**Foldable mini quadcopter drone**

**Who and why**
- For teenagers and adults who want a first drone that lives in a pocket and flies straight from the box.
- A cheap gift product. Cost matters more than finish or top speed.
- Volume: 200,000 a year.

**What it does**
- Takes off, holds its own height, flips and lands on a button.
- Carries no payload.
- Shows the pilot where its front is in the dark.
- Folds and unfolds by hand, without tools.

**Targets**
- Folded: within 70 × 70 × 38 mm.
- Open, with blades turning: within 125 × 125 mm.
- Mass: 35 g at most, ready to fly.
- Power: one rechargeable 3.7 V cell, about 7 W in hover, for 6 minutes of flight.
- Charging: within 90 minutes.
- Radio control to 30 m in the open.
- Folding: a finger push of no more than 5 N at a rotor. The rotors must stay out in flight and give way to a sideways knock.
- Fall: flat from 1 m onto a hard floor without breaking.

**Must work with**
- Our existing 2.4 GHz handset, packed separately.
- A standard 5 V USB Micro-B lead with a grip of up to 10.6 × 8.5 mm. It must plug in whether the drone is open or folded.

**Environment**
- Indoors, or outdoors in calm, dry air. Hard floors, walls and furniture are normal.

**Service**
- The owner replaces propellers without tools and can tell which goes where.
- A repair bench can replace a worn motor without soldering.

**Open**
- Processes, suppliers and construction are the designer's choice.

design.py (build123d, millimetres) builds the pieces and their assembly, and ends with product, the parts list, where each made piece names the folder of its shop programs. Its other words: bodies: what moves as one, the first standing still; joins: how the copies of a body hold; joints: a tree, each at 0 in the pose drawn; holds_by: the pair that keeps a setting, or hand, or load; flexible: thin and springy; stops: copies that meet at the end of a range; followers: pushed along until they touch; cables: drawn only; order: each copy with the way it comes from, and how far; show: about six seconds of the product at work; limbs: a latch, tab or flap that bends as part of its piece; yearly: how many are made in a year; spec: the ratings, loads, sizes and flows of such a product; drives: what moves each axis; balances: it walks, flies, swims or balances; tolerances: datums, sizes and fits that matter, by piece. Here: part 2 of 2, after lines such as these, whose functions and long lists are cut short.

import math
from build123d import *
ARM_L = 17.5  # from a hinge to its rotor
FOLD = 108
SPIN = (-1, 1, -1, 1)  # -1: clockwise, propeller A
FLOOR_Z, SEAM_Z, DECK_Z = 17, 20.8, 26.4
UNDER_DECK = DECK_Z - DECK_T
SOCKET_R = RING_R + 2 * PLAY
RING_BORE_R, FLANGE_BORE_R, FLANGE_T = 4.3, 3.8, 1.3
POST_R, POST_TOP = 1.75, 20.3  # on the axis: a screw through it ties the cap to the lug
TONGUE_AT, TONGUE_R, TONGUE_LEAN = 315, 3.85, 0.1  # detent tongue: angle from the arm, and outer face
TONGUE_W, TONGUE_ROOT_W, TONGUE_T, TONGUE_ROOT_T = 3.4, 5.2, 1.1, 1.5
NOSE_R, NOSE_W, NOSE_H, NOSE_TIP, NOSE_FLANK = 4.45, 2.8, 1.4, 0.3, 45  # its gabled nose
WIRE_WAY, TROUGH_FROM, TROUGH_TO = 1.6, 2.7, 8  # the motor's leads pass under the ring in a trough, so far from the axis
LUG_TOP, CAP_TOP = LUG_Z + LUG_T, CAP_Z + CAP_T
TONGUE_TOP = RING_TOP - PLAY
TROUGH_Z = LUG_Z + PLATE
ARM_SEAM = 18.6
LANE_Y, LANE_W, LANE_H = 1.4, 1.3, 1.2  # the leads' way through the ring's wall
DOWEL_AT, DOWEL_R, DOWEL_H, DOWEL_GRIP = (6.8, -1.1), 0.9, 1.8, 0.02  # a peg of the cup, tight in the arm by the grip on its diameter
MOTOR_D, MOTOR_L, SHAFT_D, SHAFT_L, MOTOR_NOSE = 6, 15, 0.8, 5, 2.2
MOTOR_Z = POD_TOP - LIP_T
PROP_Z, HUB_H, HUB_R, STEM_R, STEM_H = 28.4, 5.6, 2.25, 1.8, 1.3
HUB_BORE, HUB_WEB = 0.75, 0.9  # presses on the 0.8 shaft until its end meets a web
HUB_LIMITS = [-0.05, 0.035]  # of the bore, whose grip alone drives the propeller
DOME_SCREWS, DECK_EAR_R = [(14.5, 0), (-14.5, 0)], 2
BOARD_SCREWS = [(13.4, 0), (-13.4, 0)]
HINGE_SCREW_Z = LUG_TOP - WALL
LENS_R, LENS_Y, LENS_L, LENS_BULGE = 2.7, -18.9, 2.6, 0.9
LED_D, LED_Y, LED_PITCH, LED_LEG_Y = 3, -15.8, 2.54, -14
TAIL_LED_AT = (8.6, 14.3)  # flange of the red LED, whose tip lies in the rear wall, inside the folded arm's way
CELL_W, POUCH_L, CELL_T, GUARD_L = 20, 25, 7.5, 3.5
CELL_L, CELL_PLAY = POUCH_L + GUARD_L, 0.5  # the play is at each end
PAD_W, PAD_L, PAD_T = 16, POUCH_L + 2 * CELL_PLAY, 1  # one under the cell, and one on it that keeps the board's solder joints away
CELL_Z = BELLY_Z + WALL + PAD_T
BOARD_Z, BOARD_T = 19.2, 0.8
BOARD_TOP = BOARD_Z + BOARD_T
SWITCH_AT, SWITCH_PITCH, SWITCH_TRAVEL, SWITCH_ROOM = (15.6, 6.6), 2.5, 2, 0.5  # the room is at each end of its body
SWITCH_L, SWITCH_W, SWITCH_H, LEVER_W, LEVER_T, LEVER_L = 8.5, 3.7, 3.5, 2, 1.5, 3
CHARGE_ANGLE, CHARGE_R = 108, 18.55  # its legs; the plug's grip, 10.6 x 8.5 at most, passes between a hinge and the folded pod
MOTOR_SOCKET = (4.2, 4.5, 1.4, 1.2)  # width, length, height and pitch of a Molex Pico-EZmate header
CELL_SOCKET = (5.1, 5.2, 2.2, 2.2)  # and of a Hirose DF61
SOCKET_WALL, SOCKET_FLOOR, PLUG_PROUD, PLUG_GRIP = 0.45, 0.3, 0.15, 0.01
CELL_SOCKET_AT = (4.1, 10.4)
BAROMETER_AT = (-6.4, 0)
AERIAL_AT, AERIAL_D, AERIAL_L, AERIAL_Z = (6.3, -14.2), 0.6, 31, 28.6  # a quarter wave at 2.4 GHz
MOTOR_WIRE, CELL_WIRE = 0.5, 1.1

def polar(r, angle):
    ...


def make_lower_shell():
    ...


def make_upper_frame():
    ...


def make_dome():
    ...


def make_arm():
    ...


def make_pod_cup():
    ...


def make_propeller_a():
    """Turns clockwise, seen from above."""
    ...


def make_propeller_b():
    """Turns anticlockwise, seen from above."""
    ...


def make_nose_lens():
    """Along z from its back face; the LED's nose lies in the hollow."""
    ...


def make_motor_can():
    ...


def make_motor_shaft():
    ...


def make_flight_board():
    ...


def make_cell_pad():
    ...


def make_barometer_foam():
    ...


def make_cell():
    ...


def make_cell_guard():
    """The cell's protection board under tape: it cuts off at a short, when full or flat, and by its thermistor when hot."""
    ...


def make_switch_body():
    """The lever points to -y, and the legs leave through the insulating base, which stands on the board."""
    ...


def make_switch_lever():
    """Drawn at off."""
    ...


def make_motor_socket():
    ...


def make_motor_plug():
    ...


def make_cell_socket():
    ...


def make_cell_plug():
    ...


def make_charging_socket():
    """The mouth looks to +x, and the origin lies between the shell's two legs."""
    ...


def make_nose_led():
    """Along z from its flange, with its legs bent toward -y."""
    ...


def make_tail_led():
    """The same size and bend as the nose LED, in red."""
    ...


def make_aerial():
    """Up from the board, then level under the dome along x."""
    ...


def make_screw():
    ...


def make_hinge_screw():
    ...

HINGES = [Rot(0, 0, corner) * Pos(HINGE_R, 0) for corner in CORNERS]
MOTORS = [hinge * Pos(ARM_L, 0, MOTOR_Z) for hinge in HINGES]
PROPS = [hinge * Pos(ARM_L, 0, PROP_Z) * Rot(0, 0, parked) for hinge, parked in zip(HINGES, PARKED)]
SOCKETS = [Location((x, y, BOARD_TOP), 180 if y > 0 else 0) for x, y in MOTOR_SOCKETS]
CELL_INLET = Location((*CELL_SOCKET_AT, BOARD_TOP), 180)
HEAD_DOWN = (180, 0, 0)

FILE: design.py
if __name__ == "__main__":
    arm, cup, can, shaft = make_arm(), make_pod_cup(), make_motor_can(), make_motor_shaft()
    propeller_a, propeller_b = make_propeller_a(), make_propeller_b()
    socket, plug, pad = make_motor_socket(), make_motor_plug(), make_cell_pad()
    screw, hinge_screw = make_screw(), make_hinge_screw()
    assembly = Compound(children=[
        Location() * make_lower_shell(),  # Lower shell-1
        Location() * make_upper_frame(),  # Upper frame-1
        Location() * make_dome(),  # Dome-1
        Location((0, LENS_Y, SEAM_Z), (90, 0, 0)) * make_nose_lens(),  # Nose lens-1
        *[place * arm for place in HINGES],  # Arm
        *[place * cup for place in HINGES],  # Pod cup
        *[place * can for place in MOTORS],  # Motor can
        *[place * shaft for place in MOTORS],  # Motor shaft
        *[place * propeller_a for place in PROPS[0::2]],  # Propeller A
        *[place * propeller_b for place in PROPS[1::2]],  # Propeller B
        *[Location((0, -GUARD_L / 2, z)) * pad for z in (CELL_Z - PAD_T, CELL_Z + CELL_T)],  # Cell pad
        Location((0, 0, CELL_Z)) * make_cell(),  # Cell-1
        Location((0, 0, CELL_Z)) * make_cell_guard(),  # Cell guard-1
        Location((0, 0, BOARD_Z)) * make_flight_board(),  # Flight board-1
        Location((*BAROMETER_AT, BOARD_TOP)) * make_barometer_foam(),  # Barometer foam-1
        Location((*SWITCH_AT, BOARD_TOP), 90) * make_switch_body(),  # Switch body-1
        Location((*SWITCH_AT, BOARD_TOP), 90) * make_switch_lever(),  # Switch lever-1
        Location((*polar(CHARGE_R, CHARGE_ANGLE), BOARD_TOP), CHARGE_ANGLE) * make_charging_socket(),  # Charging socket-1
        Location((0, LED_Y, SEAM_Z), (90, 0, 0)) * make_nose_led(),  # Nose LED-1
        Rot(0, 0, 180) * Location((-TAIL_LED_AT[0], -TAIL_LED_AT[1], SEAM_Z), (90, 0, 0)) * make_tail_led(),  # Tail LED-1
        Location((*AERIAL_AT, BOARD_TOP), 100) * make_aerial(),  # Aerial-1
        *[place * socket for place in SOCKETS],  # Motor socket
        *[place * plug for place in SOCKETS],  # Motor plug
        CELL_INLET * make_cell_socket(),  # Cell socket-1
        CELL_INLET * make_cell_plug(),  # Cell plug-1
        *[Location((*at, BOARD_TOP)) * screw for at in BOARD_SCREWS],  # Screw
        *[Location((*at, UNDER_DECK), HEAD_DOWN) * screw for at in DOME_SCREWS],  # Screw
        *[place * Location((0, 0, HINGE_SCREW_Z), HEAD_DOWN) * hinge_screw for place in HINGES],  # Hinge screw
    ])

NAMES = ("front right", "rear right", "rear left", "front left")
PROPELLERS = ("Propeller A-1", "Propeller B-1", "Propeller A-2", "Propeller B-2")
LEAD_COLOURS = {-1: ("red", "blue"), 1: ("white", "black")}
ARMS = list(enumerate(NAMES, 1))
UP, DOWN = [0, 0, 1], [0, 0, -1]
MOTOR = "coreless motor 6 x 15, shaft 0.8, 3.7 V, 45000 rpm"
CELL = "lithium polymer pouch cell 752025, 3.7 V, 220 mAh, 25C, with protection board and thermistor"
SWITCH = "slide switch SPDT, 8.5 x 3.7, 2 mm travel, lever 3, right angle, standing on its insulating base"


def spot(place, *point):
    return [round(v, 3) for v in (place * Pos(*point)).position]


def heading(place, *way):
    return [round(v, 3) for v in (place * Pos(*way)).position - place.position]


def detent(k):
    """The tongue in hinge k, which bends toward the hinge's axis."""
    tongue = HINGES[k - 1] * Rot(0, 0, TONGUE_AT)
    half, back = TONGUE_ROOT_W / 2 + 0.15, TONGUE_R - TONGUE_LEAN - TONGUE_ROOT_T
    corners = spot(tongue, back - 0.2, -half, LUG_TOP + 0.05), spot(tongue, NOSE_R + 0.05, half, TONGUE_TOP + 0.05)
    return {"name": f"detent {NAMES[k - 1]}", "of": "Lower shell-1", "box": [list(map(min, *corners)), list(map(max, *corners))],
            "at": spot(tongue, back + TONGUE_ROOT_T / 2, 0, LUG_TOP), "axis": heading(tongue, 0, -1, 0), "range": [0, 5]}


def terminal(place, size, side, out=0.0):
    """Where a lead enters a flat plug, or a point so far behind it; side is -1 or 1 along the plug's x."""
    _, length, height, pitch = size
    return ["body", spot(place, side * pitch / 2, SOCKET_WALL - length / 2 - out, (height + SOCKET_FLOOR) / 2 + 0.1), heading(place, 0, 1, 0)]


def motor_lead(k, side):
    """From the motor's rear cap up the cup's channel, along the beam, round the hinge's post, through the trough and up to the plug."""
    hinge, arm_body, y = HINGES[k - 1], f"arm {NAMES[k - 1]}", side * 0.28
    rear, riser, duct = MOTOR_Z - MOTOR_L + 0.4, ARM_L - MOTOR_D / 2 - 0.8, ARM_SEAM + LANE_H / 2
    turn, low = POST_R + 0.75, TROUGH_Z + 0.4
    route = [(arm_body, (ARM_L - 0.2, y, rear), (0, 0, -1)), (arm_body, (riser + 1.8, y, rear - 1.8), (-1, 0, 0)),
             (arm_body, (riser, y, rear), (0, 0, 1)), (arm_body, (riser, y, duct - 1.8), (0, 0, 1)),
             (arm_body, (riser - 1.8, y, duct), (-1, 0, 0)), (arm_body, (DOWEL_AT[0] + 0.5, LANE_Y + y, duct), (-1, 0, 0)),
             (arm_body, (FLANGE_BORE_R - 0.4, LANE_Y + y, duct), (-1, 0, 0)), (arm_body, (*polar(turn + 0.3 + y, 60), duct - 0.3), (-1, 0.35, -0.2)),
             ("body", (*polar(turn + y, 155), low + 2.4), (-0.35, -0.6, -0.7)), ("body", (-RING_BORE_R, y, low), (-1, 0, 0)),
             ("body", (-SOCKET_R - 0.2, y, low), (-1, 0, 0)), ("body", (0.6 - TROUGH_TO, y, low + 1.7), (0, 0, 1)),
             ("body", (0.6 - TROUGH_TO, y, BOARD_TOP + 0.3), (0, 0, 1)), ("body", (-1.4 - TROUGH_TO, y, BOARD_TOP + 2.1), (-1, 0, 0))]
    plus = side < 0  # pin 1, on every plug
    return {"d": MOTOR_WIRE, "finish": f"{LEAD_COLOURS[SPIN[k - 1]][not plus]} plastic",
            "through": [*[[body, spot(hinge, *at), heading(hinge, *to)] for body, at, to in route],
                        *[terminal(SOCKETS[k - 1], MOTOR_SOCKET, side, out) for out in (SOCKET_WALL, 0)]]}


def cell_lead(side, colour):
    """From the protection board along the cell's end, up behind the flight board and over to the plug."""
    x, gap = CELL_SOCKET_AT[0] - side * CELL_SOCKET[3] / 2, CELL_L / 2 + 1.8
    z = CELL_Z + CELL_T / 2 + side * 0.8
    return {"d": CELL_WIRE, "finish": f"{colour} rubber",
            "through": [["body", [x - 6.5, CELL_L / 2, z], [0.7, 0.7, 0]], ["body", [x - 3.2, gap - 0.3, z + 0.2], [1, 0.1, 0.15]],
                        ["body", [x, gap, BOARD_Z - 1.1], UP], ["body", [x, gap - 0.9, BOARD_TOP + 0.7], [0, -0.75, 0.65]], terminal(CELL_INLET, CELL_SOCKET, side)]}


def arm_steps(k):
    return [{"put": [f"Arm-{k}"]}, {"put": [f"Motor can-{k}", f"Motor shaft-{k}"], "from": DOWN, "travel": 16},
            {"put": [f"Pod cup-{k}"], "from": DOWN, "travel": 12}]  # the leads lie in the arm's duct, and their plug hangs out through the cup's ring


def four(piece):
    return [f"{piece}-{k}" for k, _ in ARMS]


def moulded(folder, material="ABS", finish="#1b1b1d plastic"):
    return {"folder": folder, "material": material, "finish": finish}


product = {
    "name": "Folding mini quadcopter",
    "yearly": 200000,
    "pieces": {
        "Lower shell": moulded("lower_shell"),
        "Upper frame": moulded("upper_frame"),
        "Dome": moulded("dome"),
        "Arm": moulded("arm"),
        "Pod cup": moulded("pod_cup"),
        "Propeller A": moulded("propeller_a", "PP", "#2c2c2f plastic"),
        "Propeller B": moulded("propeller_b", "PP", "#2c2c2f plastic"),
        "Nose lens": moulded("nose_lens", "PC", "clear"),
        "Flight board": {"folder": "flight_board", "material": "FR4", "finish": "green plastic"},
        "Cell pad": {"folder": "cell_pad", "material": "foam", "finish": "white foam"},
        "Barometer foam": {"folder": "barometer_foam", "material": "foam", "finish": "black foam"},
        "Motor can": {"bought": MOTOR, "material": "steel, nickel plated", "finish": "nickel", "grams": 1.6},
        "Motor shaft": {"bought": MOTOR, "material": "stainless steel", "finish": "steel", "grams": 0.087},
        "Cell": {"bought": CELL, "material": "foil pouch, lithium polymer", "finish": "silver foil", "grams": 5.4},
        "Cell guard": {"bought": CELL, "material": "circuit board under polyimide tape", "finish": "yellow tape", "grams": 0.4},
        "Switch body": {"bought": SWITCH, "material": "zinc steel", "finish": "zinc steel", "grams": 0.24},
        "Switch lever": {"bought": SWITCH, "material": "pom", "finish": "black plastic", "grams": 0.04},
        "Charging socket": {"bought": "USB Micro-B receptacle, Amphenol 10118193, two shell legs, 1.8 A, 10000 matings", "material": "stainless steel", "finish": "steel", "grams": 0.2},
        "Motor socket": {"bought": "Molex Pico-EZmate 78171-0002 socket, 2 pins, top entry, 2.5 A", "material": "PA6", "finish": "black plastic", "grams": 0.03},
        "Motor plug": {"bought": "Molex Pico-EZmate 78172-0002 plug, 2 pins, keyed, 2.5 A", "material": "PA6", "finish": "white plastic", "grams": 0.025},
        "Cell socket": {"bought": "Hirose DF61-2P-2.2V socket, 2 pins, top entry, 5 A", "material": "PA6", "finish": "black plastic", "grams": 0.06},
        "Cell plug": {"bought": "Hirose DF61-2S-2.2C plug, 2 pins, keyed, 5 A", "material": "PA6", "finish": "white plastic", "grams": 0.07},
        "Nose LED": {"bought": "white LED, 3 mm, 3 V 20 mA, legs bent 90 degrees", "material": "epoxy", "finish": "clear", "grams": 0.12},
        "Tail LED": {"bought": "red LED, 3 mm, 2 V 20 mA, legs bent 90 degrees", "material": "epoxy", "finish": "red plastic", "grams": 0.12},
        "Aerial": {"bought": "2.4 GHz aerial wire, 31 mm, insulated", "material": "copper wire in pvc", "finish": "grey plastic", "grams": 0.03, "flexible": True},
        "Screw": {"bought": "TAPPING 1.4x5"},
        "Hinge screw": {"bought": "TAPPING 1.4x10"},
    },
    "bodies": {
        "body": ["Lower shell-1"],
        **{f"arm {name}": [f"Arm-{k}", f"Pod cup-{k}", f"Motor can-{k}"] for k, name in ARMS},
        **{f"rotor {name}": [f"Motor shaft-{k}", PROPELLERS[k - 1]] for k, name in ARMS},
        "lever": ["Switch lever-1"],
    },
    "joins": [
        *[[f"Motor can-{k}", f"Arm-{k}", "press"] for k, _ in ARMS],  # on the four ribs; the lip takes the thrust, and the cup backs it up
        *[[f"Pod cup-{k}", f"Arm-{k}", "snap"] for k, _ in ARMS],  # the loop over the barb, at the pod
        *[[f"Pod cup-{k}", f"Arm-{k}", "press"] for k, _ in ARMS],  # the peg, at the ring
        *[[PROPELLERS[k - 1], f"Motor shaft-{k}", "press"] for k, _ in ARMS],
        *[[f"Motor plug-{k}", f"Motor socket-{k}", "press"] for k, _ in ARMS],
        ["Cell plug-1", "Cell socket-1", "press"],
        *[[part, "Flight board-1", "solder"] for part in ["Switch body-1", "Charging socket-1", "Cell socket-1", "Nose LED-1", "Tail LED-1", "Aerial-1", *four("Motor socket")]],
        ["Cell pad-1", "Lower shell-1", "glue"],
        *[["Cell-1", pad, "glue"] for pad in ("Cell pad-1", "Cell pad-2")],
        ["Cell-1", "Cell guard-1", "glue"],  # sold as one, with welded tabs under the tape
        ["Barometer foam-1", "Flight board-1", "glue"],  # only two edges are sticky, so that the sensor's port stays open
    ],
    "joints": [
        *[{"name": f"fold {name}", "type": "hinge", "on": "body", "moves": f"arm {name}", "at": spot(HINGES[k - 1], 0, 0, ARM_SEAM), "axis": UP,
           "range": [0, FOLD], "holds_by": [f"detent {name}", f"Arm-{k}"]} for k, name in ARMS],
        *[{"name": f"spin {name}", "type": "hinge", "on": f"arm {name}", "moves": f"rotor {name}", "at": spot(MOTORS[k - 1], 0, 0, 0), "axis": UP} for k, name in ARMS],
        {"name": "power", "type": "slide", "on": "body", "moves": "lever", "at": [*SWITCH_AT, BOARD_TOP + SWITCH_W / 2], "axis": [0, 1, 0], "range": [0, SWITCH_TRAVEL]},
    ],
    "stops": [{"joint": f"fold {name}", "at": at, "between": [f"{piece}-{k}", "Lower shell-1"]}
              for k, name in ARMS for at, piece in ((0, "Pod cup"), (FOLD, "Arm"))],
    "limbs": [detent(k) for k, _ in ARMS],
    "followers": [{"joint": f"detent {name}", "between": [f"detent {name}", f"Arm-{k}"], "toward": -1} for k, name in ARMS],
    # Hover takes 0.47 mN m at 17,600 rpm. A full cell gives 0.8 mN m at 23,000 rpm and 53 g of thrust in all; 1 mN m while speeding up.
    "drives": [{"joint": f"spin {name}", "by": [f"Motor can-{k}", f"Motor shaft-{k}"], "rated": 0.0006, "peak": 0.001, "speed": 138000, "brake": False} for k, name in ARMS],
    "balances": True,
    "tolerances": {piece: {"features": [{"at": [HUB_BORE / 2, 0, STEM_H], "size": HUB_LIMITS}]} for piece in ("Propeller A", "Propeller B")},
    # Rails
    #   VBAT  cell, 3.7 V, 1.9 A in hover, 4.3 A at full throttle and 5 A at most (rated 5.5 A), by the cell's two leads and keyed plug to J6 (5 A)
    #   VUSB  5 V from a USB Micro-B lead at J5, 0.22 A: charger U6, which fills the flown cell to 4.2 V in about an hour
    #   VSW   VBAT behind the power switch SW1, 30 mA: regulator and cell voltage divider
    #   +3V0  regulator U5, 3 V, 30 mA: controller U1, radio U2, inertial sensor U3, barometer U4
    # Motors, 0.6 A each in hover, 1.1 A at full throttle and 2.3 A blocked (plugs 2.5 A, MOSFETs 5.7 A): front right J1 and Q1, rear right J2 and Q2,
    #   rear left J3 and Q3, front left J4 and Q4, each by two leads through its hinge. The sensors are on the board's I2C bus. There are no brakes or encoders.
    #   J1 to J4 have one pin-out: pin 1 is VBAT (red or white lead), and pin 2 the MOSFET's drain (blue or black).
    # The controller reads each motor's current at its shunt, R14 to R17. It ramps the pulse width to keep each under 1.3 A and their sum under 5 A,
    #   and cuts all four when one draws a blocked rotor's current for 0.2 s.
    # The controller switches the nose LED, 10 mA from VBAT, by Q5: it blinks while pairing and calibrating, and when the cell is low.
    # The charger lights it too, by Q6 and with SW1 off: it glows with 2 mA while the cell charges, and goes out when it is full.
    # The controller switches the red tail LED, 10 mA from VBAT, by Q7: it stays lit while SW1 is on.
    # Stop: with SW1 off the controller is dead, and the gates' pull-downs cut all four motors.
    # The motors' leads are cut to their way. They cross no seam of the body, and their slack for folding lies inside the ring.
    "cables": [*[motor_lead(k, side) for k, _ in ARMS for side in (1, -1)], cell_lead(1, "red"), cell_lead(-1, "black")],
    "order": [
        {"put": ["Lower shell-1"]},
        {"put": ["Cell pad-1"], "from": UP, "travel": 20},
        {"put": ["Cell-1", "Cell guard-1"], "from": UP, "travel": 20},
        {"put": ["Cell pad-2"], "from": UP, "travel": 20},
        {"group": "board", "steps": [
            {"put": ["Flight board-1"]},
            {"put": ["Switch body-1", "Switch lever-1"], "from": UP, "travel": 8},
            {"put": ["Charging socket-1", "Cell socket-1", "Nose LED-1", "Tail LED-1", *four("Motor socket")], "from": UP, "travel": 8},
            {"put": ["Barometer foam-1"], "from": UP, "travel": 8},
            {"put": ["Aerial-1"], "from": UP, "travel": 8},
            {"put": ["Nose lens-1"], "from": [0, -1, 0], "travel": 6}]},
        {"put": ["@board"], "from": UP, "travel": 12},  # the cell's leads hang over the tail, behind the board's edge
        {"put": ["Screw-1", "Screw-2"], "from": UP, "travel": 12},
        *[step for k, name in ARMS for step in ({"group": f"arm {k}", "steps": arm_steps(k)}, {"put": [f"@arm {k}"], "from": UP, "travel": 30})],  # leads into the trough
        {"put": four("Motor plug"), "from": UP, "travel": 10},
        {"put": ["Cell plug-1"], "from": UP, "travel": 10},  # until now the board is dead
        {"group": "top", "steps": [
            {"put": ["Dome-1"]},
            {"put": ["Upper frame-1"], "from": DOWN, "travel": 8},
            {"put": ["Screw-3", "Screw-4"], "from": DOWN, "travel": 12}]},
        {"put": ["@top"], "from": UP, "travel": 16},
        {"put": four("Hinge screw"), "from": DOWN, "travel": 24},
        {"put": list(PROPELLERS), "from": UP, "travel": 8},
    ],
    "show": [
        {"move": {f"fold {name}": FOLD for name in NAMES}, "seconds": 1.2},
        {"move": {f"fold {name}": 0 for name in NAMES}, "seconds": 1.2},
        {"move": {"power": SWITCH_TRAVEL}, "light": True, "seconds": 0.5},
        {"move": {f"spin {name}": 2160 * way for name, way in zip(NAMES, SPIN)}, "seconds": 3.2, "steady": True},
    ],
    "spec": {"grams": 29, "size": [None, None, 34], "volts": 3.7, "watts": 7, "run_hours": 0.1},
}
